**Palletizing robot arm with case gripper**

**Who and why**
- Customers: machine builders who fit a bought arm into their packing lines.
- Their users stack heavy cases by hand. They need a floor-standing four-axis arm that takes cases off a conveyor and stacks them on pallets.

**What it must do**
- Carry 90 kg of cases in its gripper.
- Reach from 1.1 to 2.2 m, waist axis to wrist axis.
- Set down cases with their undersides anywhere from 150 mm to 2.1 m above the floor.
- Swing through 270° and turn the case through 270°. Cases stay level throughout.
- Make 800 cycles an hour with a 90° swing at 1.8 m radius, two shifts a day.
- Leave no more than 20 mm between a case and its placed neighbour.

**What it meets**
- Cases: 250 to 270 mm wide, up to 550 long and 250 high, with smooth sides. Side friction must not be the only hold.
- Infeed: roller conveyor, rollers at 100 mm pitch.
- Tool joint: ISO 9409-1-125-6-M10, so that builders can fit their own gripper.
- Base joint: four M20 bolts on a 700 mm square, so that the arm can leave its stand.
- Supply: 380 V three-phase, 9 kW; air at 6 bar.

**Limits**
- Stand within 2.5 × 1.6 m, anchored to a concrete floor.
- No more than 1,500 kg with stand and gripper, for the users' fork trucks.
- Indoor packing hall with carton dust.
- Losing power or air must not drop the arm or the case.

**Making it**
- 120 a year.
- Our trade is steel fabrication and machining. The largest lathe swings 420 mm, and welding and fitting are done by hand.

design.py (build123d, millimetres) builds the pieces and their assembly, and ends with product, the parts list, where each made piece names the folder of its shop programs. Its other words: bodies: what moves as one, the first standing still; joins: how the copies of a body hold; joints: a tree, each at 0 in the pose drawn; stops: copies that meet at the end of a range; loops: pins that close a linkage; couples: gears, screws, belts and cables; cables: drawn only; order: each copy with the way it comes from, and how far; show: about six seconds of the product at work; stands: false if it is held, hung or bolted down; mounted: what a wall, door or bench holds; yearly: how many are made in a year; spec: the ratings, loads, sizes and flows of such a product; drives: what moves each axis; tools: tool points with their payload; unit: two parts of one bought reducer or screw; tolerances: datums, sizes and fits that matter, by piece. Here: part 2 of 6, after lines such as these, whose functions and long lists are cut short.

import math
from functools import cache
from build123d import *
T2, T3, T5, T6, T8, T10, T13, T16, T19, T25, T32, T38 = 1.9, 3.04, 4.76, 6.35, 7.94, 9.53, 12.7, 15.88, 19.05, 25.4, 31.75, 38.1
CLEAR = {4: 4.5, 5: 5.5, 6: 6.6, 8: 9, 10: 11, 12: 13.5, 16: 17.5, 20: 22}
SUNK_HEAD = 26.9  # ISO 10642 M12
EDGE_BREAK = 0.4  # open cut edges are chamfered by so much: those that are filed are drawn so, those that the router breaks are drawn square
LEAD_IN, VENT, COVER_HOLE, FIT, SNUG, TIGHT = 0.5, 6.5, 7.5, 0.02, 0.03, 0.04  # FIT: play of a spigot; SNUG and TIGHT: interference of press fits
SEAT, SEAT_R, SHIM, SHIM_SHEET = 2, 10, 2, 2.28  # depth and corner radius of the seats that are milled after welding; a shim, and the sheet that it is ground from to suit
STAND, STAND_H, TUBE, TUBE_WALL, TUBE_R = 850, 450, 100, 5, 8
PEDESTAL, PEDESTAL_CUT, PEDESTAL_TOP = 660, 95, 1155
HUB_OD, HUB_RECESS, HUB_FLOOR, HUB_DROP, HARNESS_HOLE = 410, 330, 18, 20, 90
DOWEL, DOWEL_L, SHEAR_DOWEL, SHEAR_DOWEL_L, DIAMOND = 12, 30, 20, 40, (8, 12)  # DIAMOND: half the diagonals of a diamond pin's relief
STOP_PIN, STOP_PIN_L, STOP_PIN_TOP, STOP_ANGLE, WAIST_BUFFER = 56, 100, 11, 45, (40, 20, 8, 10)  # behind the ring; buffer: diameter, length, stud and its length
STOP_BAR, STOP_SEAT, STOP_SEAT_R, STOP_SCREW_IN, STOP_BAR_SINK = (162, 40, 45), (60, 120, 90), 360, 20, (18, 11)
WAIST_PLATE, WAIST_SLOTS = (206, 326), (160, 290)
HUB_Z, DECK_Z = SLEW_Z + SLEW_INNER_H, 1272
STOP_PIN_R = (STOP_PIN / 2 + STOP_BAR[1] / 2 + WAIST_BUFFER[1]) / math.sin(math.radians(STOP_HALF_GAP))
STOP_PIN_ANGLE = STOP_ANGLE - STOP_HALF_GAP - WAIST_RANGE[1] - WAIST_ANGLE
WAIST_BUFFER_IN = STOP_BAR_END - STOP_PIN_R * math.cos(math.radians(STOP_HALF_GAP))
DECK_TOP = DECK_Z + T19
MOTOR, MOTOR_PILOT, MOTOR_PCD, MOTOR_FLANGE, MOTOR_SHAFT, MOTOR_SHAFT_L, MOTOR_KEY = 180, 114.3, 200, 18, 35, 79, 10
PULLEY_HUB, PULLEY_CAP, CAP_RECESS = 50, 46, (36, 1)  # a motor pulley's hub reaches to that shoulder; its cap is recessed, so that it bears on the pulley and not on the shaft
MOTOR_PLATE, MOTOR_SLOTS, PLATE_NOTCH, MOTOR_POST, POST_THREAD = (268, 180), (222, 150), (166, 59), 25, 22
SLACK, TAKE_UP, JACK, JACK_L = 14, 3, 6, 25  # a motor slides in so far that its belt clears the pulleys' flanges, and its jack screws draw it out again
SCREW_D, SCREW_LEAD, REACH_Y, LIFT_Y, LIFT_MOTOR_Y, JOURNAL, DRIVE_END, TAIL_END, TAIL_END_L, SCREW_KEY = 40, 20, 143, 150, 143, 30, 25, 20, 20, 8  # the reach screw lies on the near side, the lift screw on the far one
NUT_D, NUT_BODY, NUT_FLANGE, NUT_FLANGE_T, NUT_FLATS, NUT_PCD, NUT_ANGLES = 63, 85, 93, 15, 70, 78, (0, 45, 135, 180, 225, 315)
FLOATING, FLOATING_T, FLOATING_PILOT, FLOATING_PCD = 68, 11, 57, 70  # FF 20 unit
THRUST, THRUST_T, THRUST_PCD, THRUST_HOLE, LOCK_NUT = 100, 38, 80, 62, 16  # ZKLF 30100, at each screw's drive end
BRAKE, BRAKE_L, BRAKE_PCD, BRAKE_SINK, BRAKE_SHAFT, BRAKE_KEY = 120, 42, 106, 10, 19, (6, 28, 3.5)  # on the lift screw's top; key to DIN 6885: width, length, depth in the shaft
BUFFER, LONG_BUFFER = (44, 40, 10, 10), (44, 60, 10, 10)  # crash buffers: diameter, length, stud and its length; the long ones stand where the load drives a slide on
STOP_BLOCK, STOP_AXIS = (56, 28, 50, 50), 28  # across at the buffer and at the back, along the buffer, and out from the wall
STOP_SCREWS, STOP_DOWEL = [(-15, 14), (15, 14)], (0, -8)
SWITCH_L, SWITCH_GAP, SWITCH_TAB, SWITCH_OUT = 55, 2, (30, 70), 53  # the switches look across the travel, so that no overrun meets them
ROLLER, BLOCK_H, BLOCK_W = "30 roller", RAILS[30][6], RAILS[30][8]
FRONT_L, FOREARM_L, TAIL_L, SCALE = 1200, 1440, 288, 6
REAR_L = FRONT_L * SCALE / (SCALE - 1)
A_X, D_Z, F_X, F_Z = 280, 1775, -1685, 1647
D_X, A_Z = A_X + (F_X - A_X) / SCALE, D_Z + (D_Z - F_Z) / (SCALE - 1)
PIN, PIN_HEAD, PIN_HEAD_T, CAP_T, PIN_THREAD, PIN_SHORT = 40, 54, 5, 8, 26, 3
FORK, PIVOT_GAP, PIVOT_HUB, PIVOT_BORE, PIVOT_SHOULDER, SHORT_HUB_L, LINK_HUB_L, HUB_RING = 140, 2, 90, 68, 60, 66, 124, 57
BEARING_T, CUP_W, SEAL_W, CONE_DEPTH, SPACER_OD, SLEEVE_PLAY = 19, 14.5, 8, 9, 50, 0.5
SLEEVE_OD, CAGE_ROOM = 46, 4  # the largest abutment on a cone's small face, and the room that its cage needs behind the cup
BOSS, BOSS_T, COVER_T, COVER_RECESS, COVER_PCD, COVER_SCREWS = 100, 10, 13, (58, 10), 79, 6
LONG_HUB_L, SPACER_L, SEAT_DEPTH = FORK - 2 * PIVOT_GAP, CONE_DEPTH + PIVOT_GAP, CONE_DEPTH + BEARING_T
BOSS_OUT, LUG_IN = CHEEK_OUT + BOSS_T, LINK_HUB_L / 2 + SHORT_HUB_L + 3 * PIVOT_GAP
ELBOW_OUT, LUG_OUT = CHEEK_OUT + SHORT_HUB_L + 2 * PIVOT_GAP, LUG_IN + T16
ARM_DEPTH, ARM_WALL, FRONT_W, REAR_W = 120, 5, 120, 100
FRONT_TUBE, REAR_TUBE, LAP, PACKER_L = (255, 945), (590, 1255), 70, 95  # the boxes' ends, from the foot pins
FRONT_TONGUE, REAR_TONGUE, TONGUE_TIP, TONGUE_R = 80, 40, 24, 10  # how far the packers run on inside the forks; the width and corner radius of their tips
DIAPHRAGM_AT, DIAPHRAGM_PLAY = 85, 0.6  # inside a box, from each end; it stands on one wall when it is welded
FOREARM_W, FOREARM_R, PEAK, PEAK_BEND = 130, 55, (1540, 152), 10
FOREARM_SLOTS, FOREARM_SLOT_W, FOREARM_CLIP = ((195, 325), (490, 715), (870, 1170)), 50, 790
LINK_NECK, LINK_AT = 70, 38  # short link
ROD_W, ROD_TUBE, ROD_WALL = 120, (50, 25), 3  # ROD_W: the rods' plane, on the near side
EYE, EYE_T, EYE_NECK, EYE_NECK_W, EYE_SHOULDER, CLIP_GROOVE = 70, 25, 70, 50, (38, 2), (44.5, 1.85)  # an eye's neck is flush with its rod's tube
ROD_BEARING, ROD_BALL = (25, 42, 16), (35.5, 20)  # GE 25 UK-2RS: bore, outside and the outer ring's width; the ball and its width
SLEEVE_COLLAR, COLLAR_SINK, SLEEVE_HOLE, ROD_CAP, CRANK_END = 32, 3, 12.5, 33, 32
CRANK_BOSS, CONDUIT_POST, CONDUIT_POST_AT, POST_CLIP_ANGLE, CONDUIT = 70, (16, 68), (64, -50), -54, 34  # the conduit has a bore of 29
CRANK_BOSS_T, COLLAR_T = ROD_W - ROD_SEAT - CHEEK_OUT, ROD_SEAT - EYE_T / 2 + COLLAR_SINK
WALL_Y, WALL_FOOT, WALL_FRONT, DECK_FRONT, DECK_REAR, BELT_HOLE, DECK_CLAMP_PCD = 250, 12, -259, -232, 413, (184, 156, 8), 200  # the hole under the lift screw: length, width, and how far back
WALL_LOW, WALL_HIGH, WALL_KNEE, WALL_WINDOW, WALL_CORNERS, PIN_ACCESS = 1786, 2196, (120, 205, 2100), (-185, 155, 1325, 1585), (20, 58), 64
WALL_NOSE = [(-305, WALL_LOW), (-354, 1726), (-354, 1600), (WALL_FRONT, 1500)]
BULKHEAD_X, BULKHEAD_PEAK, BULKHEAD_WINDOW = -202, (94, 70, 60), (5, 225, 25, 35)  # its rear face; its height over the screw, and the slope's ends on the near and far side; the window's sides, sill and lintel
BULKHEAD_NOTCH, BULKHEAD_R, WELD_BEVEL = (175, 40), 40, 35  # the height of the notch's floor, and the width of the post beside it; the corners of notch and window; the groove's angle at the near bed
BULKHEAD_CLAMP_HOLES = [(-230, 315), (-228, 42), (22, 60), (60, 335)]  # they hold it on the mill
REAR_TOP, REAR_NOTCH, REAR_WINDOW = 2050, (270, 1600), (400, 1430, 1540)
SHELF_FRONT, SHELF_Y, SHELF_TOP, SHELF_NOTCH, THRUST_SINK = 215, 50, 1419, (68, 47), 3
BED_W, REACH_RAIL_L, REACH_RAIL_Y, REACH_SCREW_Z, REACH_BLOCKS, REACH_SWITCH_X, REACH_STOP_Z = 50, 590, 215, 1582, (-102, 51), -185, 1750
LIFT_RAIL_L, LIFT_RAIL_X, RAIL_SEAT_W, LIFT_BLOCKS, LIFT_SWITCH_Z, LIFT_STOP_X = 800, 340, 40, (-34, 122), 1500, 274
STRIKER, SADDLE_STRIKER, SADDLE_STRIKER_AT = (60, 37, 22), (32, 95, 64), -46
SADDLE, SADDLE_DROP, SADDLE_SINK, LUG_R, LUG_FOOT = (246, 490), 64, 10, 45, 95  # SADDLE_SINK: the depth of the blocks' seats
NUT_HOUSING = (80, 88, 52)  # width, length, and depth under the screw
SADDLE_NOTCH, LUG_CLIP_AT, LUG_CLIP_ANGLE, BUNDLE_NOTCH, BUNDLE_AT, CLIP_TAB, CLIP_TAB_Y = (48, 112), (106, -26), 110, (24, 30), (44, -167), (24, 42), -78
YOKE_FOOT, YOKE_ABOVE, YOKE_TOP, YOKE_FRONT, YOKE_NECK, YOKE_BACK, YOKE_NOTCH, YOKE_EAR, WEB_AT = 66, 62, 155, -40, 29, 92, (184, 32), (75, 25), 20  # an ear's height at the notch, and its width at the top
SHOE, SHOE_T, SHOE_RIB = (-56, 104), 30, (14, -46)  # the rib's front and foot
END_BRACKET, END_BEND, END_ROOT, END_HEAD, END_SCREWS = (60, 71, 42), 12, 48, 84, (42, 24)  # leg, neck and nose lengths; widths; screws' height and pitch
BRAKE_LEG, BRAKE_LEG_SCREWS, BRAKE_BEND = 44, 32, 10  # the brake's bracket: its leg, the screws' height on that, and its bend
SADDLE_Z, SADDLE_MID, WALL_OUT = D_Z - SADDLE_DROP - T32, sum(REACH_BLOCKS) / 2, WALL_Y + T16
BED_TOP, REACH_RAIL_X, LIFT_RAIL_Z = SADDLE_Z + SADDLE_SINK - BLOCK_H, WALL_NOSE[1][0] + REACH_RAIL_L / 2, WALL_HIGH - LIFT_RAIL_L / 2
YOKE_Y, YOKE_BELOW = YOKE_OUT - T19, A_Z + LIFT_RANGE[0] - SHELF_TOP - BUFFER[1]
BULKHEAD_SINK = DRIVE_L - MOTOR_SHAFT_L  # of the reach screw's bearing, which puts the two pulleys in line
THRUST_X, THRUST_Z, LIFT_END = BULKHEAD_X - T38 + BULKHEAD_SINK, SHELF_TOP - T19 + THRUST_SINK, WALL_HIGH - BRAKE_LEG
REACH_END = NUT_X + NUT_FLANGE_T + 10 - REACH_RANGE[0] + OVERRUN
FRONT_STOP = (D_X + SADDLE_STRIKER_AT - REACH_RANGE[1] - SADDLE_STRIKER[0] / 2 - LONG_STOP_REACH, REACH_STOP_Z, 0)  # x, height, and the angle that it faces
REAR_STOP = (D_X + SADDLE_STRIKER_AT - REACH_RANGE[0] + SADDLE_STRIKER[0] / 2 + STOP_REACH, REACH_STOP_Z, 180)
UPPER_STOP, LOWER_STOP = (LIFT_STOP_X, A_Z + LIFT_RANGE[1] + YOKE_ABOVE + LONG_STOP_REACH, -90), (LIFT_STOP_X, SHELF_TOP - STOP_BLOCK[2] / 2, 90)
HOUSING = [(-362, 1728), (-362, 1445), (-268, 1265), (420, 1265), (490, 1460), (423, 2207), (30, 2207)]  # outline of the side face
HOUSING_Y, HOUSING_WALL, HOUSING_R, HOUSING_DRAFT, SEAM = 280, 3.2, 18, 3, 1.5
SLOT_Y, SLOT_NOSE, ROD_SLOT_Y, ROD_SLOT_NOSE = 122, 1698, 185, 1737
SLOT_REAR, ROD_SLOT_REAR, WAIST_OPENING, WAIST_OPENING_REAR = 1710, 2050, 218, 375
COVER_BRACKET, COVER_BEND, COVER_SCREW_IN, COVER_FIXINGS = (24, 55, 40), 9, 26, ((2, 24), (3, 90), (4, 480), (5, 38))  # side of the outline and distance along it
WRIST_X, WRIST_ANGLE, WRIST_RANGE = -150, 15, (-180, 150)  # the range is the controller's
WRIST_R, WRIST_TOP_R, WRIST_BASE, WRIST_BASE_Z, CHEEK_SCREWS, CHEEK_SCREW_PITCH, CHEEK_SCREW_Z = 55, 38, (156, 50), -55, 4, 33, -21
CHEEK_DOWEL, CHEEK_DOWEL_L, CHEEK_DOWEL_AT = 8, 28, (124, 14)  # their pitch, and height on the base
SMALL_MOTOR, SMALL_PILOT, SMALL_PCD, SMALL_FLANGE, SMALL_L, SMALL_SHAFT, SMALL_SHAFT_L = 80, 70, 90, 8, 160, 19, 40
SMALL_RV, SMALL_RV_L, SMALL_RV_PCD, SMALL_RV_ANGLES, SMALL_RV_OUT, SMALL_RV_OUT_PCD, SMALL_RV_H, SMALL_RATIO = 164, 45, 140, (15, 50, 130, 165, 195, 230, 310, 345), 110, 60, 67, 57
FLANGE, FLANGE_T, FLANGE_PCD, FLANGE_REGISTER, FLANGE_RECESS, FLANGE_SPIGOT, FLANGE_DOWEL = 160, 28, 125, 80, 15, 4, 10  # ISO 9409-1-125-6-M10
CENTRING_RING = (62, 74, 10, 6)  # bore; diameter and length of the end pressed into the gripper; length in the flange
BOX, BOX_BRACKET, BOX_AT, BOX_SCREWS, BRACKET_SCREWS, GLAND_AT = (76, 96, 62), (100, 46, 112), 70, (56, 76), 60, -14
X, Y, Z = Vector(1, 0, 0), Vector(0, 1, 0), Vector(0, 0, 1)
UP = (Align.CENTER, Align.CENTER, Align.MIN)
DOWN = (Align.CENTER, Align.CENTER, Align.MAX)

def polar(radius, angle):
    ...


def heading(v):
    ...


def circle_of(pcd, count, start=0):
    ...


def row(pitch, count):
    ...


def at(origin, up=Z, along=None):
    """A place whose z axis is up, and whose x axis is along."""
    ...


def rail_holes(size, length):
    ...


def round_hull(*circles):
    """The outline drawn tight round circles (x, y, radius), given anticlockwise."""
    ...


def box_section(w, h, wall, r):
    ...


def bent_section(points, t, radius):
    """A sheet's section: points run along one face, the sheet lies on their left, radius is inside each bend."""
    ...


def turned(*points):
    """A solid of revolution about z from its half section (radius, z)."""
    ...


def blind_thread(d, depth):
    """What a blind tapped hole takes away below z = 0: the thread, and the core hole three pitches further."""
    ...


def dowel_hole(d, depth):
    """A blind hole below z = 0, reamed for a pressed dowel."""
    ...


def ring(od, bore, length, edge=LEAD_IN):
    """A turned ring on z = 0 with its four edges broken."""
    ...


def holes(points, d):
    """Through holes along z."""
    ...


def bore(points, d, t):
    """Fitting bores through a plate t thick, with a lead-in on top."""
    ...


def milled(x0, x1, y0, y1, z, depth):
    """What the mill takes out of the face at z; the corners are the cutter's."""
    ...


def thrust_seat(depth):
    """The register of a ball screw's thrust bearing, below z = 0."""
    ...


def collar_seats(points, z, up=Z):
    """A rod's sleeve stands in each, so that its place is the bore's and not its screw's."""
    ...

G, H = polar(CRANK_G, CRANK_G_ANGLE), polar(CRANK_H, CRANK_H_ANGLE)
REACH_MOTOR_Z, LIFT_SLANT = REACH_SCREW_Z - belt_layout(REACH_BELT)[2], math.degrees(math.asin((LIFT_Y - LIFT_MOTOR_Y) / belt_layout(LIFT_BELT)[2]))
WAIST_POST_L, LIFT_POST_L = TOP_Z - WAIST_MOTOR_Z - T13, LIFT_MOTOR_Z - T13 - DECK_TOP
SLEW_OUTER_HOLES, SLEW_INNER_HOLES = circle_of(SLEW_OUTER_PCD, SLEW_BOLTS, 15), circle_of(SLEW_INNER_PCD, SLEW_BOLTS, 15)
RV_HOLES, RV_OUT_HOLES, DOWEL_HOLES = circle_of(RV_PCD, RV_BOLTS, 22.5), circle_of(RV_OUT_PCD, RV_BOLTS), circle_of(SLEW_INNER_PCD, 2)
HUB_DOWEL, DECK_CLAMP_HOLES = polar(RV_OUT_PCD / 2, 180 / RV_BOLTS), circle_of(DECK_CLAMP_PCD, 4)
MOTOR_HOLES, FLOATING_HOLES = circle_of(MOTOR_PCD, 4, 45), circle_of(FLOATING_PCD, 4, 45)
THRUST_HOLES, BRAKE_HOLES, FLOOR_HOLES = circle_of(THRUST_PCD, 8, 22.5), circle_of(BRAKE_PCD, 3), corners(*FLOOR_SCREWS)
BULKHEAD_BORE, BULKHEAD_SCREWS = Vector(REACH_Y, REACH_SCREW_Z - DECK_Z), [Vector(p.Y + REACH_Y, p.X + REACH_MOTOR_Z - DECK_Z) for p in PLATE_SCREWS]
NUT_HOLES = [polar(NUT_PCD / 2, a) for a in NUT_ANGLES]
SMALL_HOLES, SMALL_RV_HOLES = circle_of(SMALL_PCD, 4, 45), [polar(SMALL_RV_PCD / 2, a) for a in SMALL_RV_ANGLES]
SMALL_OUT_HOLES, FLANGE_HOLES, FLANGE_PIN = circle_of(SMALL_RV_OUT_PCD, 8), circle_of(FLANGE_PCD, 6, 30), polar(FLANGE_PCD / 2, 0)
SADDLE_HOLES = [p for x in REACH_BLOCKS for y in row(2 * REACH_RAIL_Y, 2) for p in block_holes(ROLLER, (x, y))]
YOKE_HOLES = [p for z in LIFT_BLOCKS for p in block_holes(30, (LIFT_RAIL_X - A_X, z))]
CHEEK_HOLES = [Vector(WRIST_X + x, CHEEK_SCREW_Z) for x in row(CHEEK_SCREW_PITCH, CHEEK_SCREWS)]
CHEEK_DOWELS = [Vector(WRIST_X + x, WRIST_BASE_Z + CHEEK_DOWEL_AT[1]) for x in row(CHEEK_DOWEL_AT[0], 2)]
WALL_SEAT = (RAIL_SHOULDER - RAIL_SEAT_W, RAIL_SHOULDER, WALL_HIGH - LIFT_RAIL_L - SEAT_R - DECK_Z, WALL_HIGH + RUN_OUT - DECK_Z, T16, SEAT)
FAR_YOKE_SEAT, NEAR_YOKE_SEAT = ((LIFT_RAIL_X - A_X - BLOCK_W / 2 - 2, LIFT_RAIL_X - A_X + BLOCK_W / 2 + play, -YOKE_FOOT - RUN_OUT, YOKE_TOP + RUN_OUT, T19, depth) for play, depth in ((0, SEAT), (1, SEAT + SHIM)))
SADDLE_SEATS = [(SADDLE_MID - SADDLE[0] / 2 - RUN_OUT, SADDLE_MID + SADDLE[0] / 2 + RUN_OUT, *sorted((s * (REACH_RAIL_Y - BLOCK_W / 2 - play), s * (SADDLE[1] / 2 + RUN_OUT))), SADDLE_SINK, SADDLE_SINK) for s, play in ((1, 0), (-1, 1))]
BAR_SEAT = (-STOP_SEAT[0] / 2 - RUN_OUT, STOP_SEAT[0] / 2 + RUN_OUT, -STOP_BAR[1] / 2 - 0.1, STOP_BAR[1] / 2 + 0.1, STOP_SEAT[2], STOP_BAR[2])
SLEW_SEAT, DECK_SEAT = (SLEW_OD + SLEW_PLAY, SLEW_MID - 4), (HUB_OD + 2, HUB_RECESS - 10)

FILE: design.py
def motor_plate(size, slots, notch=False):
    """x points to the driven pulley. A jack screw goes from the other edge into each outer slot, and bears on the screw that stands there."""
    with BuildPart() as plate:
        with BuildSketch():
            RectangleRounded(*size, 12)
            with GridLocations(*slots, 2, 2):
                SlotCenterToCenter(SLACK + TAKE_UP, CLEAR[10], mode=Mode.SUBTRACT)
            if notch:
                with Locations((PLATE_NOTCH[0], 0)):
                    Circle(PLATE_NOTCH[1], mode=Mode.SUBTRACT)
        extrude(amount=T13)
        bore([(0, 0)], MOTOR_PILOT, T13)
        holes(MOTOR_HOLES, 12)
        with Locations(*[at((-size[0] / 2, y, T13 / 2), X) for y in row(slots[1], 2)]):
            Cylinder(JACK / 2, (size[0] - slots[0]) / 2, align=UP, mode=Mode.SUBTRACT)
    return plate.part


def make_waist_motor_plate():
    return motor_plate(WAIST_PLATE, WAIST_SLOTS)


def make_motor_plate():
    return motor_plate(MOTOR_PLATE, MOTOR_SLOTS, notch=True)


def motor_post(length):
    """Welded on by its foot; the motor's plate is screwed to its top."""
    with BuildPart() as post:
        Cylinder(MOTOR_POST / 2, length, align=UP)
        with Locations((0, 0, length)):
            add(blind_thread(10, POST_THREAD), mode=Mode.SUBTRACT)
    return post.part


def make_waist_motor_post():
    return motor_post(WAIST_POST_L)


def make_lift_motor_post():
    return motor_post(LIFT_POST_L)


def make_pulley_cap():
    """Clamps a keyed motor pulley against its shaft's shoulder, so that nothing is pressed through the motor's bearings. Origin on the face that bears."""
    (recess, depth), r, sink = CAP_RECESS, CLEAR[12] / 2, SUNK_HEAD / 2
    rim, top = PULLEY_CAP / 2, CAP_T + depth
    return turned((r, depth), (recess / 2, depth), (recess / 2, 0), (rim, 0), (rim, top - 1), (rim - 1, top), (sink, top), (r, top - sink + r))


def make_stop_pin():
    """Goes through the deck, and is welded to both its faces."""
    with BuildPart() as pin:
        Cylinder(STOP_PIN / 2, STOP_PIN_L, align=DOWN)
    return pin.part


def make_stop_seat():
    """A fork on the top plate's far corner; x points away from the waist's axis."""
    with BuildPart() as fork:
        Box(*STOP_SEAT, align=UP)
        add(milled(*BAR_SEAT), mode=Mode.SUBTRACT)
        with Locations((STOP_SEAT[0] / 2 - STOP_SCREW_IN, 0, STOP_SEAT[2] - STOP_BAR[2])):
            add(blind_thread(10, 20), mode=Mode.SUBTRACT)
    return fork.part


def make_stop_bar():
    """Its buffers take a slow overrun. At top speed with the rated load (4.7 kJ) it bends by about 35 degrees under 110 kN, and is then replaced. Origin under its outer end."""
    with BuildPart() as bar:
        Box(*STOP_BAR, align=(Align.MAX, Align.CENTER, Align.MIN))
        with Locations((-STOP_SCREW_IN, 0, STOP_BAR[2])):
            CounterBoreHole(CLEAR[10] / 2, STOP_BAR_SINK[0] / 2, STOP_BAR_SINK[1])
        with Locations(at((-WAIST_BUFFER_IN, 0, STOP_BAR[2] / 2), Y)):
            Hole(WAIST_BUFFER[2] / 2)
    return bar.part


def make_stop_block():
    """Carries a slide's buffer on its +y face. The hardened dowel takes the buffer's 40 kN into the turret wall; two M10 10.9 from outside take its moment, 16 kN each."""
    face, back, length, height = STOP_BLOCK
    with BuildPart() as block:
        with BuildSketch():
            Polygon((-back / 2, -length / 2), (back / 2, -length / 2), (face / 2, length / 2), (-face / 2, length / 2), align=None)
        extrude(amount=height)
        with Locations(*[at(p, -Z) for p in STOP_SCREWS]):
            add(blind_thread(10, 22), mode=Mode.SUBTRACT)
        holes([STOP_DOWEL], SHEAR_DOWEL - SNUG)
        with Locations(at((0, length / 2, STOP_AXIS), Y)):
            add(blind_thread(BUFFER[2], BUFFER[3] + 3), mode=Mode.SUBTRACT)
    return block.part


# ======== turret frame; plates are drawn in the turret's x or y, and in height above the deck's underside
def make_deck():
    """The hub's seat is milled after welding. The lift screw's pulley and belt pass through the large hole."""
    with BuildPart() as deck:
        with BuildSketch():
            with Locations((DECK_FRONT, 0)):
                Rectangle(DECK_REAR - DECK_FRONT, 2 * WALL_Y, align=(Align.MIN, Align.CENTER))
            Circle(HARNESS_HOLE / 2, mode=Mode.SUBTRACT)
            with Locations((A_X + BELT_HOLE[2], LIFT_Y)):
                RectangleRounded(*BELT_HOLE[:2], 70, mode=Mode.SUBTRACT)
        extrude(amount=T19)
        with BuildSketch():
            Circle(DECK_SEAT[0] / 2)
            Circle(DECK_SEAT[1] / 2, mode=Mode.SUBTRACT)
        extrude(amount=SEAT, mode=Mode.SUBTRACT)
        holes(SLEW_INNER_HOLES, CLEAR[12])
        holes(DOWEL_HOLES, DOWEL)
        holes(DECK_CLAMP_HOLES, CLEAR[8])
        holes([polar(STOP_PIN_R, STOP_PIN_ANGLE)], STOP_PIN + 0.4)
    return deck.part


def stop_holes(points, near=False):
    """Those points of each stop block on a turret wall; the far lower buffer stands on the shelf."""
    return [Vector(x, z - DECK_Z) + polar(across, facing - 90) + polar(along, facing) for x, z, facing in (FRONT_STOP, REAR_STOP, UPPER_STOP, *[LOWER_STOP] * near) for across, along in points]


def turret_wall(near):
    """Its inner face is on top."""
    rear, low, high = DECK_REAR + T10, WALL_LOW - DECK_Z, WALL_HIGH - DECK_Z
    x0, x1, z0, z1 = WALL_WINDOW
    with BuildPart() as wall:
        with BuildSketch() as outline:
            Polygon((WALL_FRONT, WALL_FOOT), (rear, WALL_FOOT), (rear, high), (WALL_KNEE[1], high), (WALL_KNEE[1], WALL_KNEE[2] - DECK_Z), (WALL_KNEE[0], low), *[(x, z - DECK_Z) for x, z in WALL_NOSE], align=None)
            fillet(outline.vertices().sort_by_distance((WALL_KNEE[0], low))[0], 40)
            for height, cut in zip((WALL_FOOT, high), WALL_CORNERS):
                chamfer(outline.vertices().sort_by_distance((rear, height))[0], cut)
            with Locations(((x0 + x1) / 2, (z0 + z1) / 2 - DECK_Z)):
                RectangleRounded(x1 - x0, z1 - z0, 40, mode=Mode.SUBTRACT)
            with Locations((A_X, A_Z - DECK_Z), (D_X, D_Z - DECK_Z)):
                Circle(PIN_ACCESS / 2, mode=Mode.SUBTRACT)
        extrude(amount=T16)
        add(milled(*WALL_SEAT), mode=Mode.SUBTRACT)
        holes([(LIFT_RAIL_X, LIFT_RAIL_Z - DECK_Z + z) for z in rail_holes(30, LIFT_RAIL_L)], 8)
        holes(stop_holes(STOP_SCREWS, near), CLEAR[10])
        holes(stop_holes([STOP_DOWEL], near), SHEAR_DOWEL)
        holes([(REACH_END + T8 - END_SCREWS[0], REACH_SCREW_Z + s - DECK_Z) if near else (A_X + s, LIFT_END + BRAKE_LEG_SCREWS - DECK_Z) for s in row(END_SCREWS[1], 2)], CLEAR[8])
        if near:
            mirror(about=Plane.YZ, mode=Mode.REPLACE)
    return wall.part


def make_near_turret_wall():
    return turret_wall(near=True)


def make_far_turret_wall():
    return turret_wall(near=False)


def make_bulkhead():
    """Takes the reach screw's thrust into the deck, the walls and the rail beds. Its front face is on top, and +x is the near side; its peak rises between the guide blocks.
    The lintel lies low, under a notch, so that it gives when the carriage twists the beds and doesn't wrench their welds."""
    top, bed, block = BED_TOP - T19 - DECK_Z, WALL_Y - BED_W - 2, REACH_RAIL_Y - BLOCK_W / 2 - 4
    (rise, ridge, slope), (inner, outer, sill, lintel), (notch, post) = BULKHEAD_PEAK, BULKHEAD_WINDOW, BULKHEAD_NOTCH
    peak, groove = BULKHEAD_BORE.Y + rise, (bed - block) / math.tan(math.radians(WELD_BEVEL))
    with BuildPart() as plate:
        with BuildSketch() as outline:
            Polygon((-WALL_Y, T19), (WALL_Y, T19), (WALL_Y, top), (bed, top), (block, top + groove), (block, peak), (ridge, peak),
                    (-slope, notch), (post - WALL_Y, notch), (post - WALL_Y, top), (-WALL_Y, top), align=None)
            fillet(outline.vertices().group_by(Axis.Y)[1], BULKHEAD_R)
            with Locations((REACH_Y, REACH_MOTOR_Z - DECK_Z + (SLACK - TAKE_UP) / 2)):
                RectangleRounded(MOTOR + 6, MOTOR + SLACK + TAKE_UP + 3, 12, mode=Mode.SUBTRACT)
            with Locations((-outer, T19 + sill)):
                RectangleRounded(outer - inner, notch - lintel - T19 - sill, BULKHEAD_R, align=Align.MIN, mode=Mode.SUBTRACT)
        extrude(amount=T38)
        with Locations(BULKHEAD_BORE + Z * T38):
            add(thrust_seat(BULKHEAD_SINK), mode=Mode.SUBTRACT)
        holes([BULKHEAD_BORE], THRUST_HOLE)
        holes(BULKHEAD_CLAMP_HOLES, CLEAR[8])
        holes([BULKHEAD_BORE + p for p in THRUST_HOLES], 8)
        with Locations(*[p + Z * T38 for p in BULKHEAD_SCREWS]):
            add(blind_thread(10, 20), mode=Mode.SUBTRACT)
    return plate.part


def make_rear_plate():
    with BuildPart() as plate:
        with BuildSketch():
            with Locations((0, WALL_FOOT)):
                Rectangle(2 * WALL_Y, REAR_TOP - DECK_Z - WALL_FOOT, align=(Align.CENTER, Align.MIN))
            with Locations((0, REAR_NOTCH[1] - DECK_Z)):
                RectangleRounded(REAR_NOTCH[0], REAR_TOP, 30, align=(Align.CENTER, Align.MIN), mode=Mode.SUBTRACT)
            with Locations((0, REAR_WINDOW[1] - DECK_Z)):
                RectangleRounded(REAR_WINDOW[0], REAR_WINDOW[2] - REAR_WINDOW[1], 40, align=(Align.CENTER, Align.MIN), mode=Mode.SUBTRACT)
        extrude(amount=T10)
    return plate.part


def make_rail_bed():
    with BuildPart() as bed:
        Box(REACH_RAIL_L, BED_W, T19, align=UP)
        holes([(x, REACH_RAIL_Y - WALL_Y + BED_W / 2) for x in rail_holes(ROLLER, REACH_RAIL_L)], 8)
    return bed.part


def make_shelf():
    """Origin on the lift screw's axis, on the underside. The load pulls the screw up, and presses its thrust bearing into the register there. The far rail and its block pass through the notch."""
    with BuildPart() as shelf:
        with BuildSketch():
            with Locations((SHELF_FRONT - A_X, SHELF_Y - LIFT_Y)):
                Rectangle(DECK_REAR - SHELF_FRONT, WALL_Y - SHELF_Y, align=Align.MIN)
            with Locations((LIFT_RAIL_X - A_X, WALL_Y - LIFT_Y)):
                RectangleRounded(SHELF_NOTCH[0], 2 * SHELF_NOTCH[1], 10, mode=Mode.SUBTRACT)
        extrude(amount=T19)
        with Locations(at((0, 0, 0), -Z)):
            add(thrust_seat(THRUST_SINK), mode=Mode.SUBTRACT)
        holes([(0, 0)], THRUST_HOLE)
        holes(THRUST_HOLES, 8)
        holes([(LIFT_STOP_X - A_X, WALL_Y - STOP_AXIS - LIFT_Y)], BUFFER[2])
    return shelf.part


def make_switch_tab():
    """Origin on the switch's axis; the root lies toward +y."""
    with BuildPart() as tab:
        with Locations((0, SWITCH_OUT)):
            Box(*SWITCH_TAB, T10, align=(Align.CENTER, Align.MAX, Align.MIN))
        holes([(0, 0)], 12)
    return tab.part


def make_shelf_rib():
    with BuildPart() as rib:
        Box(DECK_REAR - SHELF_FRONT, SHELF_TOP - T19 - DECK_TOP, T10, align=Align.MIN)
    return rib.part


def make_end_bracket():
    """Holds the reach screw's far end. Origin on the screw's axis; the wall lies toward +y, and the leg on it points to +z."""
    leg, neck, nose = END_BRACKET
    wall = WALL_Y - REACH_Y
    with BuildPart() as bracket:
        extrude(Plane.YZ * bent_section([(-nose, 0), (wall, 0), (wall, leg)], T8, END_BEND), amount=END_HEAD / 2, both=True)
        with BuildSketch():
            with Locations((0, -nose)):
                RectangleRounded(END_HEAD, nose + wall - neck, 6, align=(Align.CENTER, Align.MIN))
            Rectangle(END_ROOT, wall, align=(Align.CENTER, Align.MIN))
        extrude(amount=leg, mode=Mode.INTERSECT)
        holes([(0, 0)], FLOATING_PILOT + 1)
        holes(FLOATING_HOLES, 6)
        with Locations(*[at((s, wall, END_SCREWS[0]), Y) for s in row(END_SCREWS[1], 2)]):
            Cylinder(4, T8, align=DOWN, mode=Mode.SUBTRACT)
    return bracket.part


def make_brake_bracket():
    """Has the lift screw's upper bearing under it and its brake on top. Origin on the screw's axis; the wall lies toward +y, and the lift carriage rises into the notch."""
    wall = WALL_Y - LIFT_Y
    with BuildPart() as bracket:
        extrude(Plane.YZ * bent_section([(-BRAKE, 0), (wall, 0), (wall, BRAKE_LEG)], T8, BRAKE_BEND), amount=BRAKE, both=True)
        with BuildSketch():
            Circle(BRAKE / 2)
            with Locations((0, YOKE_Y - LIFT_Y - 3)):
                Rectangle(BRAKE, BRAKE, align=Align.MIN, mode=Mode.SUBTRACT)
            Rectangle(END_ROOT, wall, align=(Align.CENTER, Align.MIN))
        extrude(amount=BRAKE_LEG, mode=Mode.INTERSECT)
        holes([(0, 0)], FLOATING_PILOT + 1)
        holes(FLOATING_HOLES + BRAKE_HOLES, 6)
        with Locations(*[at((s, wall, BRAKE_LEG_SCREWS), Y) for s in row(END_SCREWS[1], 2)]):
            Cylinder(4, T8, align=DOWN, mode=Mode.SUBTRACT)
    return bracket.part


# ======== housing; drawn in the turret's x and height, with z from the seam to the side face
def housing_form(inset, rim=SEAM):
    """The solid inside the skin, inset from the outer face."""
    depth = HOUSING_Y - inset
    with BuildPart() as form:
        with BuildSketch(Plane.XY.offset(rim)):
            Polygon(*[(x, z - DECK_Z) for x, z in HOUSING], align=None)
            offset(amount=(HOUSING_Y - rim) * math.tan(math.radians(HOUSING_DRAFT)) - inset / math.cos(math.radians(HOUSING_DRAFT)), kind=Kind.INTERSECTION)
        extrude(amount=depth - rim, taper=HOUSING_DRAFT)
        fillet(form.edges().filter_by_position(Axis.Z, rim + 1, HOUSING_Y + 1), HOUSING_R - inset)
    return form.part


def cover_fixings(hand=1):
    """A place on the inside of the skin for each bracket: x points into the housing along the wall, y toward the seam. hand is -1 on the far half."""
    places = []
    for k, along in COVER_FIXINGS:
        a, b = Vector(*HOUSING[k]), Vector(*HOUSING[k + 1])
        inward = Z.cross((b - a).normalized())
        inset = HOUSING_WALL / math.cos(math.radians(HOUSING_DRAFT)) - (HOUSING_Y - WALL_OUT - T6) * math.tan(math.radians(HOUSING_DRAFT))
        point = a + (b - a).normalized() * along + inward * inset + Vector(0, -DECK_Z, WALL_OUT + T6)
        point.X, inward.X = hand * point.X, hand * inward.X
        places.append(at(point, inward.cross(-Z), inward))
    return places


COVER_SCREW = at(polar(COVER_SCREW_IN, 90 + HOUSING_DRAFT) - polar(HOUSING_WALL, HOUSING_DRAFT), -polar(1, HOUSING_DRAFT))


def slot_steps(near):
    """Where the arm's slot begins at the nose and ends at the rear, and how wide it is there."""
    return [(SLOT_NOSE, SLOT_REAR, SLOT_Y), (ROD_SLOT_NOSE, ROD_SLOT_REAR, ROD_SLOT_Y)][:2 if near else 1]


def housing_half(near):
    with BuildPart() as half:
        add(housing_form(0))
        add(housing_form(HOUSING_WALL), mode=Mode.SUBTRACT)
        for nose, rear, width in slot_steps(near):
            with Locations((0, nose - DECK_Z)):
                Box(PEDESTAL, PEDESTAL, width, align=(Align.MAX, Align.MIN, Align.MIN), mode=Mode.SUBTRACT)
            with Locations((0, rear - DECK_Z)):
                Box(PEDESTAL, PEDESTAL, width, align=Align.MIN, mode=Mode.SUBTRACT)
        with Locations((-WAIST_OPENING, 0)):
            Box(WAIST_OPENING + WAIST_OPENING_REAR, WAIST_OPENING, WAIST_OPENING, align=(Align.MIN, Align.CENTER, Align.MIN), mode=Mode.SUBTRACT)
        with Locations(*[place * COVER_SCREW for place in cover_fixings()]):
            Cylinder(COVER_HOLE / 2, 4 * HOUSING_WALL, mode=Mode.SUBTRACT)
        if not near:
            mirror(about=Plane.YZ, mode=Mode.REPLACE)
    return half.part


def make_near_housing():
    return housing_half(near=True)


def make_far_housing():
    return housing_half(near=False)


def make_cover_bracket():
    width, leg, lip = COVER_BRACKET
    with BuildPart() as bracket:
        extrude(bent_section([polar(lip, 90 + HOUSING_DRAFT), (0, 0), (leg, 0)], T6, COVER_BEND), amount=width / 2, both=True)
        with Locations(COVER_SCREW):
            Cylinder(3, HOUSING_WALL + 2 * T6, align=DOWN, mode=Mode.SUBTRACT)
    return bracket.part


# ======== carriages
def make_saddle():
    """Thick, as it takes the moment between screw and pin out to the blocks. Origin under pin D, on the underside."""
    with BuildPart() as saddle:
        with BuildSketch():
            with Locations((SADDLE_MID, 0)):
                Rectangle(*SADDLE)
            with Locations((SADDLE_MID + SADDLE[0] / 2, BUNDLE_AT[1])):  # the arm's lines come up through it
                RectangleRounded(2 * BUNDLE_NOTCH[0], BUNDLE_NOTCH[1], 12, mode=Mode.SUBTRACT)
            with Locations((SADDLE_MID + SADDLE[0] / 2, 0)):  # the short link dips into it
                RectangleRounded(2 * SADDLE_NOTCH[0], SADDLE_NOTCH[1], 8, mode=Mode.SUBTRACT)
        extrude(amount=T32)
        for sizes in SADDLE_SEATS:
            add(milled(*sizes), mode=Mode.SUBTRACT)
        holes(SADDLE_HOLES, CLEAR[8])
    return saddle.part


def make_saddle_striker():
    """Stands on the saddle against a lug, level with the arm's pin; it meets a buffer at either end of the slide."""
    with BuildPart() as striker:
        Box(*SADDLE_STRIKER, align=UP)
    return striker.part


def make_clip_tab():
    """Hangs under the saddle by its edge y = 0."""
    with BuildPart() as tab:
        Box(*CLIP_TAB, T6, align=(Align.CENTER, Align.MAX, Align.MIN))
        holes([(0, CLIP_TAB[0] / 2 - CLIP_TAB[1])], 6)
    return tab.part


def make_saddle_lug():
    """Origin on pin D."""
    with BuildPart() as lug:
        with BuildSketch():
            add(round_hull((20 - LUG_FOOT, -SADDLE_DROP, 20), (LUG_FOOT - 20, -SADDLE_DROP, 20), (0, 0, LUG_R)))
            split(bisect_by=Plane.XZ.offset(SADDLE_DROP), keep=Keep.BOTTOM)
        extrude(amount=T16)
        bore([(0, 0)], PIN, T16)
    return lug.part


def make_crank_lug():
    """The near lug, which reaches back to the lower rod's pin."""
    with BuildPart() as lug:
        with BuildSketch():
            add(round_hull((20 - LUG_FOOT, -SADDLE_DROP, 20), (LUG_FOOT - 20, -SADDLE_DROP, 20), (H.X, H.Y, CRANK_END), (0, 0, LUG_R)))
            split(bisect_by=Plane.XZ.offset(SADDLE_DROP), keep=Keep.BOTTOM)
        extrude(amount=T16)
        bore([(0, 0)], PIN, T16)
        collar_seats([H], 0, -Z)
        holes([H], 12)
        holes([LUG_CLIP_AT], 6)
    return lug.part


def make_nut_housing():
    """A solid block, welded under the saddle along its ends and its inner side. Origin on the reach screw's axis, on the seat of the nut's flange; x upward."""
    width, length, below = NUT_HOUSING
    with BuildPart() as housing:
        with Locations((-below, 0)):
            Box(below + SADDLE_Z - REACH_SCREW_Z, width, length, align=(Align.MIN, Align.CENTER, Align.MAX))
        bore([(0, 0, -length)], NUT_D, length)
        with Locations(*NUT_HOLES):
            add(blind_thread(8, 18), mode=Mode.SUBTRACT)
    return housing.part


def make_yoke_plate():
    """Thick, as it takes the lift force from the webs to the nut shoe in torsion; the rear arm's cheeks lean back into its notch."""
    notch, floor = YOKE_NOTCH[0] / 2, YOKE_NOTCH[1]
    half = [(YOKE_Y, -YOKE_FOOT), (YOKE_Y, YOKE_TOP), (YOKE_Y - YOKE_EAR[1], YOKE_TOP), (notch, YOKE_EAR[0]), (notch, floor)]
    with BuildPart() as plate:
        with BuildSketch() as outline:
            Polygon(*half, *[(-x, y) for x, y in half[::-1]], align=None)
            fillet(outline.vertices().group_by(Axis.Y)[1], 12)
        extrude(amount=T38)
    return plate.part


def yoke_side(near):
    """Origin on pin A, which goes in through the large hole; the outer face is on top."""
    back = YOKE_BACK + T38 - 8
    with BuildPart() as side:
        with BuildSketch() as outline:
            Polygon((YOKE_FRONT, -YOKE_BELOW), (YOKE_NECK, -YOKE_BELOW), (YOKE_NECK, -YOKE_FOOT), (back, -YOKE_FOOT), (back, YOKE_TOP),
                    (YOKE_NECK, YOKE_TOP), (YOKE_NECK, YOKE_ABOVE), (YOKE_FRONT, YOKE_ABOVE), align=None)
            fillet(outline.vertices().sort_by_distance((YOKE_NECK, YOKE_ABOVE))[0], 5)
            Circle(PIN_HEAD / 2 + 2, mode=Mode.SUBTRACT)
        extrude(amount=T19)
        add(milled(*(NEAR_YOKE_SEAT if near else FAR_YOKE_SEAT)), mode=Mode.SUBTRACT)
        holes(YOKE_HOLES, CLEAR[8])
        if not near:
            mirror(about=Plane.YZ, mode=Mode.REPLACE)
    return side.part


def make_near_yoke_side():
    return yoke_side(near=True)


def make_far_yoke_side():
    return yoke_side(near=False)

def make_block_shim():
    """Ground to the gap that is measured between the lift carriage and its near blocks, so that the two rails don't pinch it."""
    with BuildPart() as shim:
        with Locations((LIFT_RAIL_X - A_X, -YOKE_FOOT)):
            Box(BLOCK_W, YOKE_FOOT + YOKE_TOP, SHIM, align=(Align.CENTER, Align.MIN, Align.MIN))
        holes(YOKE_HOLES, CLEAR[8])
    return shim.part


def make_yoke_web():
    with BuildPart() as web:
        with BuildSketch():
            add(round_hull((0, 0, HUB_RING), (YOKE_BACK, 24 - YOKE_FOOT, 20), (YOKE_BACK, YOKE_NOTCH[1] - 28, 20)))
            split(bisect_by=Plane.YZ.offset(YOKE_BACK), keep=Keep.BOTTOM)
            Circle(PIVOT_HUB / 2 + 0.2, mode=Mode.SUBTRACT)
        extrude(amount=T25)
    return web.part


def make_striker():
    """Stands out from a yoke side, flush with its upper or lower edge, and meets a buffer close to the wall."""
    with BuildPart() as striker:
        Box(*STRIKER, align=(Align.CENTER, Align.MIN, Align.MIN))
    return striker.part


def make_nut_shoe():
    """Origin on the lift screw's axis."""
    with BuildPart() as shoe:
        with BuildSketch() as outline:
            with Locations((SHOE[0], SHOE[1] - LIFT_Y)):
                Rectangle(YOKE_BACK - SHOE[0], YOKE_Y - SHOE[1], align=Align.MIN)
            chamfer(outline.vertices().group_by(Axis.X)[0], 18)
        extrude(amount=SHOE_T)
        bore([(0, 0)], NUT_D, SHOE_T)
        with Locations(*[p + Z * SHOE_T for p in NUT_HOLES]):
            add(blind_thread(8, 18), mode=Mode.SUBTRACT)
    return shoe.part


def make_shoe_rib():
    """Closes the box under the nut shoe's inner edge. Origin on pin A; a driver reaches a block's screw through the slot."""
    (front, foot), top = SHOE_RIB, YOKE_ABOVE - SHOE_T
    with BuildPart() as rib:
        with BuildSketch():
            Polygon((front, top), (front, top - 6), (YOKE_BACK - 8, foot), (YOKE_BACK, foot), (YOKE_BACK, top), align=None)
            with Locations((YOKE_BACK, YOKE_HOLES[3].Y)):
                SlotCenterToCenter(2 * (YOKE_BACK - YOKE_HOLES[3].X), 12, mode=Mode.SUBTRACT)
        extrude(amount=T16)
    return rib.part


# ======== pivots
def pivot_hub(length):
    """Centred on the origin; a bearing seat with a lead-in at each end. Between the cages a land holds the loose sleeve in line for the pin."""
    end, r, cup, e = length / 2, PIVOT_HUB / 2, (PIVOT_BORE - TIGHT) / 2, LEAD_IN
    land = end - SEAT_DEPTH - CAGE_ROOM
    upper = [(r, end - e), (r - e, end), (cup + e, end), (cup, end - e), (cup, end - SEAT_DEPTH), (PIVOT_SHOULDER / 2, end - SEAT_DEPTH), (PIVOT_SHOULDER / 2, land), ((SLEEVE_OD + SLEEVE_PLAY) / 2, land)]
    return turned(*upper, *[(x, -z) for x, z in upper[::-1]])


def make_long_hub():
    return pivot_hub(LONG_HUB_L)


def make_link_hub():
    return pivot_hub(LINK_HUB_L)


def make_short_hub():
    return pivot_hub(SHORT_HUB_L)


def make_elbow_hub():
    with BuildPart() as hub:
        add(pivot_hub(SHORT_HUB_L))
        with Locations(*[p + Z * SHORT_HUB_L / 2 for p in circle_of(COVER_PCD, COVER_SCREWS)]):
            add(blind_thread(5, 10), mode=Mode.SUBTRACT)
    return hub.part


def pivot_pin(grip):
    """The head stands on z = 0; the shank ends short of its grip by more than a welded fork strays, so that the cap clamps cheeks, spacers, cones and sleeve solid."""
    r, end = (PIN - FIT) / 2, PIN_SHORT - grip
    with BuildPart() as pin:
        add(turned((0, end), (r - 1, end), (r, end + 2), (r, 0), (PIN_HEAD / 2, 0), (PIN_HEAD / 2, PIN_HEAD_T - 1), (PIN_HEAD / 2 - 1, PIN_HEAD_T), (0, PIN_HEAD_T)))
        with Locations(at((0, 0, end), -Z)):
            add(blind_thread(12, PIN_THREAD), mode=Mode.SUBTRACT)
    return pin.part


def make_pivot_pin():
    return pivot_pin(2 * BOSS_OUT)


def make_elbow_pin():
    return pivot_pin(ELBOW_OUT + BOSS_OUT)


def make_saddle_pin():
    return pivot_pin(2 * LUG_OUT)


def end_cap(d):
    r, sink = CLEAR[12] / 2, SUNK_HEAD / 2
    return turned((r, 0), (d / 2, 0), (d / 2, CAP_T - 1), (d / 2 - 1, CAP_T), (sink, CAP_T), (r, CAP_T - sink + r))


def make_pin_cap():
    return end_cap(PIN_HEAD)


def make_rod_cap():
    return end_cap(ROD_CAP)


def make_pivot_spacer():
    """The seal runs on it. Spacers are paired by length to fill the welded fork within 0.1."""
    return ring(SPACER_OD, PIN + 0.1, SPACER_L)


def distance_sleeve(hub_length):
    """Lies between a hub's two cones and takes the screw's force; it is faced to suit them, which sets their preload."""
    return ring(SLEEVE_OD, PIN + SLEEVE_PLAY, hub_length - 2 * SEAT_DEPTH)


def make_long_sleeve():
    return distance_sleeve(LONG_HUB_L)


def make_link_sleeve():
    return distance_sleeve(LINK_HUB_L)


def make_short_sleeve():
    return distance_sleeve(SHORT_HUB_L)


def make_cheek_boss():
    """Its top is faced square to the bore after welding."""
    r, hole, e = BOSS / 2, PIN / 2, LEAD_IN
    return turned((hole + e, 0), (r - e, 0), (r, e), (r, BOSS_T), (hole + e, BOSS_T), (hole, BOSS_T - e), (hole, e))


def make_elbow_cover():
    r, (recess, depth) = PIVOT_HUB / 2, COVER_RECESS
    with BuildPart() as cover:
        add(turned((0, depth), (recess / 2, depth), (recess / 2, 0), (r, 0), (r, COVER_T - 1), (r - 1, COVER_T), (0, COVER_T)))
        holes(circle_of(COVER_PCD, COVER_SCREWS), CLEAR[5])
    return cover.part


# ======== arms; x runs along the link, z along its pins
def arm_tube(width, ends):
    with BuildPart() as tube:
        extrude(Plane.YZ * box_section(ARM_DEPTH, width, ARM_WALL, TUBE_R), amount=ends[1] - ends[0])
        chamfer(tube.faces().filter_by(Axis.X).edges(), EDGE_BREAK)
    return tube.part


def make_front_arm_box():
    return arm_tube(FRONT_W, FRONT_TUBE)


def make_rear_arm_box():
    return arm_tube(REAR_W, REAR_TUBE)


def packer(width, tongue):
    """Fills the room between the box and a cheek. It runs out in a slope on the box, and in a tongue along the middle of the cheek."""
    t, half = (FORK - width) / 2, ARM_DEPTH / 2 - 2
    with BuildPart() as bar:
        with BuildSketch(Plane.XZ):
            Polygon((0, 0), (PACKER_L + t / 2, 0), (PACKER_L - t / 2, t), (0, t), align=None)
        extrude(amount=half, both=True)
        with BuildSketch() as outline:
            Polygon((0, half), (-tongue, TONGUE_TIP / 2), (-tongue, -TONGUE_TIP / 2), (0, -half), align=None)
            fillet(outline.vertices().group_by(Axis.X)[0], TONGUE_R)
        extrude(amount=t)
    return bar.part


def make_front_packer():
    return packer(FRONT_W, FRONT_TONGUE)


def make_rear_packer():
    return packer(REAR_W, REAR_TONGUE)


def diaphragm(width):
    """Keeps the box square under the packers' ends when the waist twists the arm. It is welded in before the box is closed."""
    less = 2 * ARM_WALL + DIAPHRAGM_PLAY
    with BuildPart() as plate:
        with BuildSketch():
            RectangleRounded(ARM_DEPTH - less, width - less, TUBE_R - ARM_WALL)
            Circle(VENT / 2, mode=Mode.SUBTRACT)
        extrude(amount=T3)
    return plate.part


def make_front_diaphragm():
    return diaphragm(FRONT_W)


def make_rear_diaphragm():
    return diaphragm(REAR_W)


def tube_end(width):
    with BuildPart() as plate:
        with BuildSketch():
            RectangleRounded(ARM_DEPTH - ARM_WALL, width - ARM_WALL, TUBE_R - ARM_WALL / 2)
            Circle(VENT / 2, mode=Mode.SUBTRACT)
        extrude(amount=T5)
    return plate.part


def make_front_box_end():
    return tube_end(FRONT_W)


def make_rear_box_end():
    return tube_end(REAR_W)


def cheek(length, pins=(0,), hub=False):
    with BuildPart() as plate:
        with BuildSketch():
            Rectangle(length, ARM_DEPTH, align=(Align.MIN, Align.CENTER))
            Circle(ARM_DEPTH / 2)
        extrude(amount=T16)
        if hub:
            holes([(0, 0)], PIVOT_HUB + 0.4)
        else:
            bore([(x, 0) for x in pins], PIN, T16)
    return plate.part


def make_front_foot_cheek():
    return cheek(FRONT_TUBE[0] + LAP, hub=True)


def make_front_head_cheek():
    return cheek(FRONT_L - FRONT_TUBE[1] + LAP)


def make_rear_foot_cheek():
    return cheek(REAR_TUBE[0] + LAP, (0, REAR_L / SCALE))


def make_rear_head_cheek():
    return cheek(REAR_L - REAR_TUBE[1] + LAP)


def make_link_plate():
    with BuildPart() as plate:
        with BuildSketch() as outline:
            Rectangle(TAIL_L, LINK_NECK, align=(Align.MIN, Align.CENTER))
            with Locations((0, 0), (TAIL_L, 0)):
                Circle(HUB_RING)
            fillet(outline.vertices().filter_by_position(Axis.X, HUB_RING / 2, TAIL_L - HUB_RING / 2).filter_by(lambda v: abs(v.Y) > 1), 40)
            with Locations((0, 0), (TAIL_L, 0)):
                Circle(PIVOT_HUB / 2 + 0.2, mode=Mode.SUBTRACT)
        extrude(amount=T10)
    return plate.part


def forearm_back_line():
    """The corners of the forearm's back, from the tail to the wrist."""
    tail, peak = Vector(FOREARM_L + TAIL_L, 0), Vector(*PEAK)
    rear = heading(peak - tail) - math.degrees(math.acos(FOREARM_R / (peak - tail).length))
    front = heading(peak) + math.degrees(math.acos(FOREARM_R / peak.length))
    return [tail + polar(FOREARM_R, rear), peak, polar(FOREARM_R, front)]


def on_back(along):
    """A place on the forearm's back, z outward."""
    _, peak, tip = forearm_back_line()
    way = (peak - tip).normalized()
    return at(tip + way * along, Z.cross(way), way)


def make_forearm_side():
    """Origin on pin F."""
    tail, (rear, peak, tip) = FOREARM_L + TAIL_L, forearm_back_line()
    with BuildPart() as side:
        with BuildSketch() as outline:
            with BuildLine():
                belly = Line((0, -FOREARM_R), (tail, -FOREARM_R))
                TangentArc(belly @ 1, rear, tangent=X)
                Polyline(rear, peak, tip)
                TangentArc(tip, belly @ 0, tangent=tip - peak)
            make_face()
            fillet(outline.vertices().sort_by(Axis.Y)[-1], PEAK_BEND + T5)
            with Locations((0, 0), (FOREARM_L, 0), (tail, 0)):
                Circle(PIVOT_HUB / 2 + 0.2, mode=Mode.SUBTRACT)
        extrude(amount=T5)
    return side.part


def make_forearm_back(filed=True):
    with BuildPart() as back:
        extrude(bent_section(forearm_back_line(), T5, PEAK_BEND), amount=FOREARM_W / 2 - T5, both=True)
        if filed:
            ends = back.edges().filter_by(Axis.Z).sort_by(Axis.X)
            chamfer(ends[:2] + ends[-2:], EDGE_BREAK)
        for a, b in FOREARM_SLOTS:
            with BuildSketch(Plane(on_back((a + b) / 2))):
                SlotOverall(b - a, FOREARM_SLOT_W)
            extrude(amount=-T5, mode=Mode.SUBTRACT)
        with Locations(on_back(FOREARM_CLIP)):
            Cylinder(3, T5, align=DOWN, mode=Mode.SUBTRACT)
    return back.part


def make_forearm_belly():
    with BuildPart() as belly:
        Box(FOREARM_L + TAIL_L, FOREARM_W - 2 * T5, T5, align=(Align.MIN, Align.CENTER, Align.MIN))
        chamfer(belly.edges().filter_by(Axis.Y), EDGE_BREAK)
    return belly.part


# ======== levelling linkage
def make_elbow_plate():
    """Origin on pin E."""
    with BuildPart() as plate:
        with BuildSketch():
            add(round_hull((0, 0, HUB_RING), (*CONDUIT_POST_AT, 16), (H.X, H.Y, CRANK_END), (G.X, G.Y, CRANK_END)))
            Circle(PIVOT_HUB / 2 + 0.2, mode=Mode.SUBTRACT)
        extrude(amount=T16)
        collar_seats([G, H], T16)
        holes([G, H], 12)
        holes([CONDUIT_POST_AT], 6)
    return plate.part


def make_conduit_post():
    return ring(CONDUIT_POST[0], CLEAR[6], CONDUIT_POST[1])


def rod_tube(centres):
    with BuildPart() as tube:
        extrude(Plane.YZ * box_section(*ROD_TUBE, ROD_WALL, 4), amount=centres / 2 - EYE_NECK, both=True)
        Cylinder(2.25, ROD_TUBE[1], align=DOWN, mode=Mode.SUBTRACT)  # vent
    return tube.part


def make_upper_rod():
    return rod_tube(FOREARM_L)


def make_lower_rod():
    return rod_tube(FRONT_L)


def make_rod_eye():
    """The bearing goes in from the top, onto a shoulder, under a circlip."""
    top = EYE_SHOULDER[1] + ROD_BEARING[2]
    r, groove, e = (ROD_BEARING[1] - SNUG) / 2, CLIP_GROOVE[0] / 2, LEAD_IN
    with BuildPart() as eye:
        with BuildSketch() as outline:
            Circle(EYE / 2)
            Rectangle(EYE_NECK, EYE_NECK_W, align=(Align.MIN, Align.CENTER))
            fillet(outline.vertices().filter_by_position(Axis.X, 1, EYE / 2), 20)
        extrude(amount=EYE_T)
        add(turned((0, 0), (EYE_SHOULDER[0] / 2, 0), (EYE_SHOULDER[0] / 2, EYE_SHOULDER[1]), (r, EYE_SHOULDER[1]), (r, top), (groove, top), (groove, top + CLIP_GROOVE[1]),
                   (r, top + CLIP_GROOVE[1]), (r, EYE_T - e), (r + e, EYE_T), (0, EYE_T)), mode=Mode.SUBTRACT)
    return eye.part


def make_rod_sleeve():
    """Its collar stands in a bored seat, which takes the rod's pull; the screw only clamps."""
    collar, r, hole, e = (SLEEVE_COLLAR - FIT) / 2, (ROD_BEARING[0] - FIT) / 2, SLEEVE_HOLE / 2, LEAD_IN
    top = COLLAR_T + ROD_BALL[1] - LEAD_IN
    return turned((hole, 0), (collar - e, 0), (collar, e), (collar, COLLAR_T), (r, COLLAR_T), (r, top - e), (r - e, top), (hole, top))


# ======== wrist
def make_wrist_cheek():
    """Origin on pin F. The pin lines the two cheeks up on their loose screws; the dowel holes are then drilled and reamed through cheek and base together."""
    front = WRIST_X - WRIST_BASE[0] / 2
    with BuildPart() as plate:
        extrude(round_hull((0, 0, WRIST_R), (G.X, G.Y, WRIST_TOP_R), (front + 8, WRIST_BASE_Z + 8, 8)), amount=T16)
        bore([(0, 0)], PIN, T16)
        holes(CHEEK_HOLES, CLEAR[10])
        holes(CHEEK_DOWELS, CHEEK_DOWEL - SNUG)
        holes([G], CLEAR[12])
    return plate.part


def make_crank_boss():
    with BuildPart() as boss:
        add(ring(CRANK_BOSS, 12, CRANK_BOSS_T))
        collar_seats([(0, 0)], CRANK_BOSS_T)
    return boss.part


def make_wrist_base():
    """Origin on the wrist's axis, on the face that takes the reducer."""
    length, height = WRIST_BASE
    with BuildPart() as base:
        Box(length, FORK, height, align=UP)
        bore([(0, 0)], SMALL_PILOT, height)
        with Locations(*[p + Z * height for p in SMALL_HOLES]):
            add(blind_thread(6, 14), mode=Mode.SUBTRACT)
        with Locations(*[at(p, -Z) for p in SMALL_RV_HOLES]):
            add(blind_thread(8, 16), mode=Mode.SUBTRACT)
        with Locations(*[at((p.X - WRIST_X, side * FORK / 2, p.Y - WRIST_BASE_Z), Y * side) for p in CHEEK_HOLES for side in (-1, 1)]):
            add(blind_thread(10, 17), mode=Mode.SUBTRACT)
        with Locations(*[at((p.X - WRIST_X, side * FORK / 2, p.Y - WRIST_BASE_Z), Y * side) for p in CHEEK_DOWELS for side in (-1, 1)]):
            add(dowel_hole(CHEEK_DOWEL, CHEEK_DOWEL_L - T16 + 3), mode=Mode.SUBTRACT)
        with Locations(*[at((-length / 2, y, CHEEK_SCREW_Z - WRIST_BASE_Z), -X) for y in row(BRACKET_SCREWS, 2)]):
            add(blind_thread(6, 12), mode=Mode.SUBTRACT)
    return base.part


def make_tool_flange():
    """Origin on the tool face. The recess on top centres it on the reducer."""
    r, register, spigot, e, top = FLANGE / 2, FLANGE_REGISTER / 2, SMALL_RV_OUT / 2, LEAD_IN, FLANGE_T + FLANGE_SPIGOT
    with BuildPart() as flange:
        add(turned((0, FLANGE_RECESS), (register, FLANGE_RECESS), (register, e), (register + e, 0), (r - 1, 0), (r, 1), (r, top - 1), (r - 1, top), (spigot + e, top), (spigot, top - e), (spigot, FLANGE_T), (0, FLANGE_T)))
        holes(SMALL_OUT_HOLES, CLEAR[8])
        holes(FLANGE_HOLES, 10)
        holes([FLANGE_PIN], FLANGE_DOWEL - SNUG)
    return flange.part


def make_centring_ring():
    """Origin on the shoulder that stops on the gripper's plate."""
    hole, seat, down, up = CENTRING_RING
    inside, tight, register, e = hole / 2, seat / 2 + TIGHT, (FLANGE_REGISTER - FIT) / 2, LEAD_IN
    return turned((inside, -down), (tight - e, -down), (tight, e - down), (tight, 0), (register, 0), (register, up - 1), (register - 1, up), (inside, up))
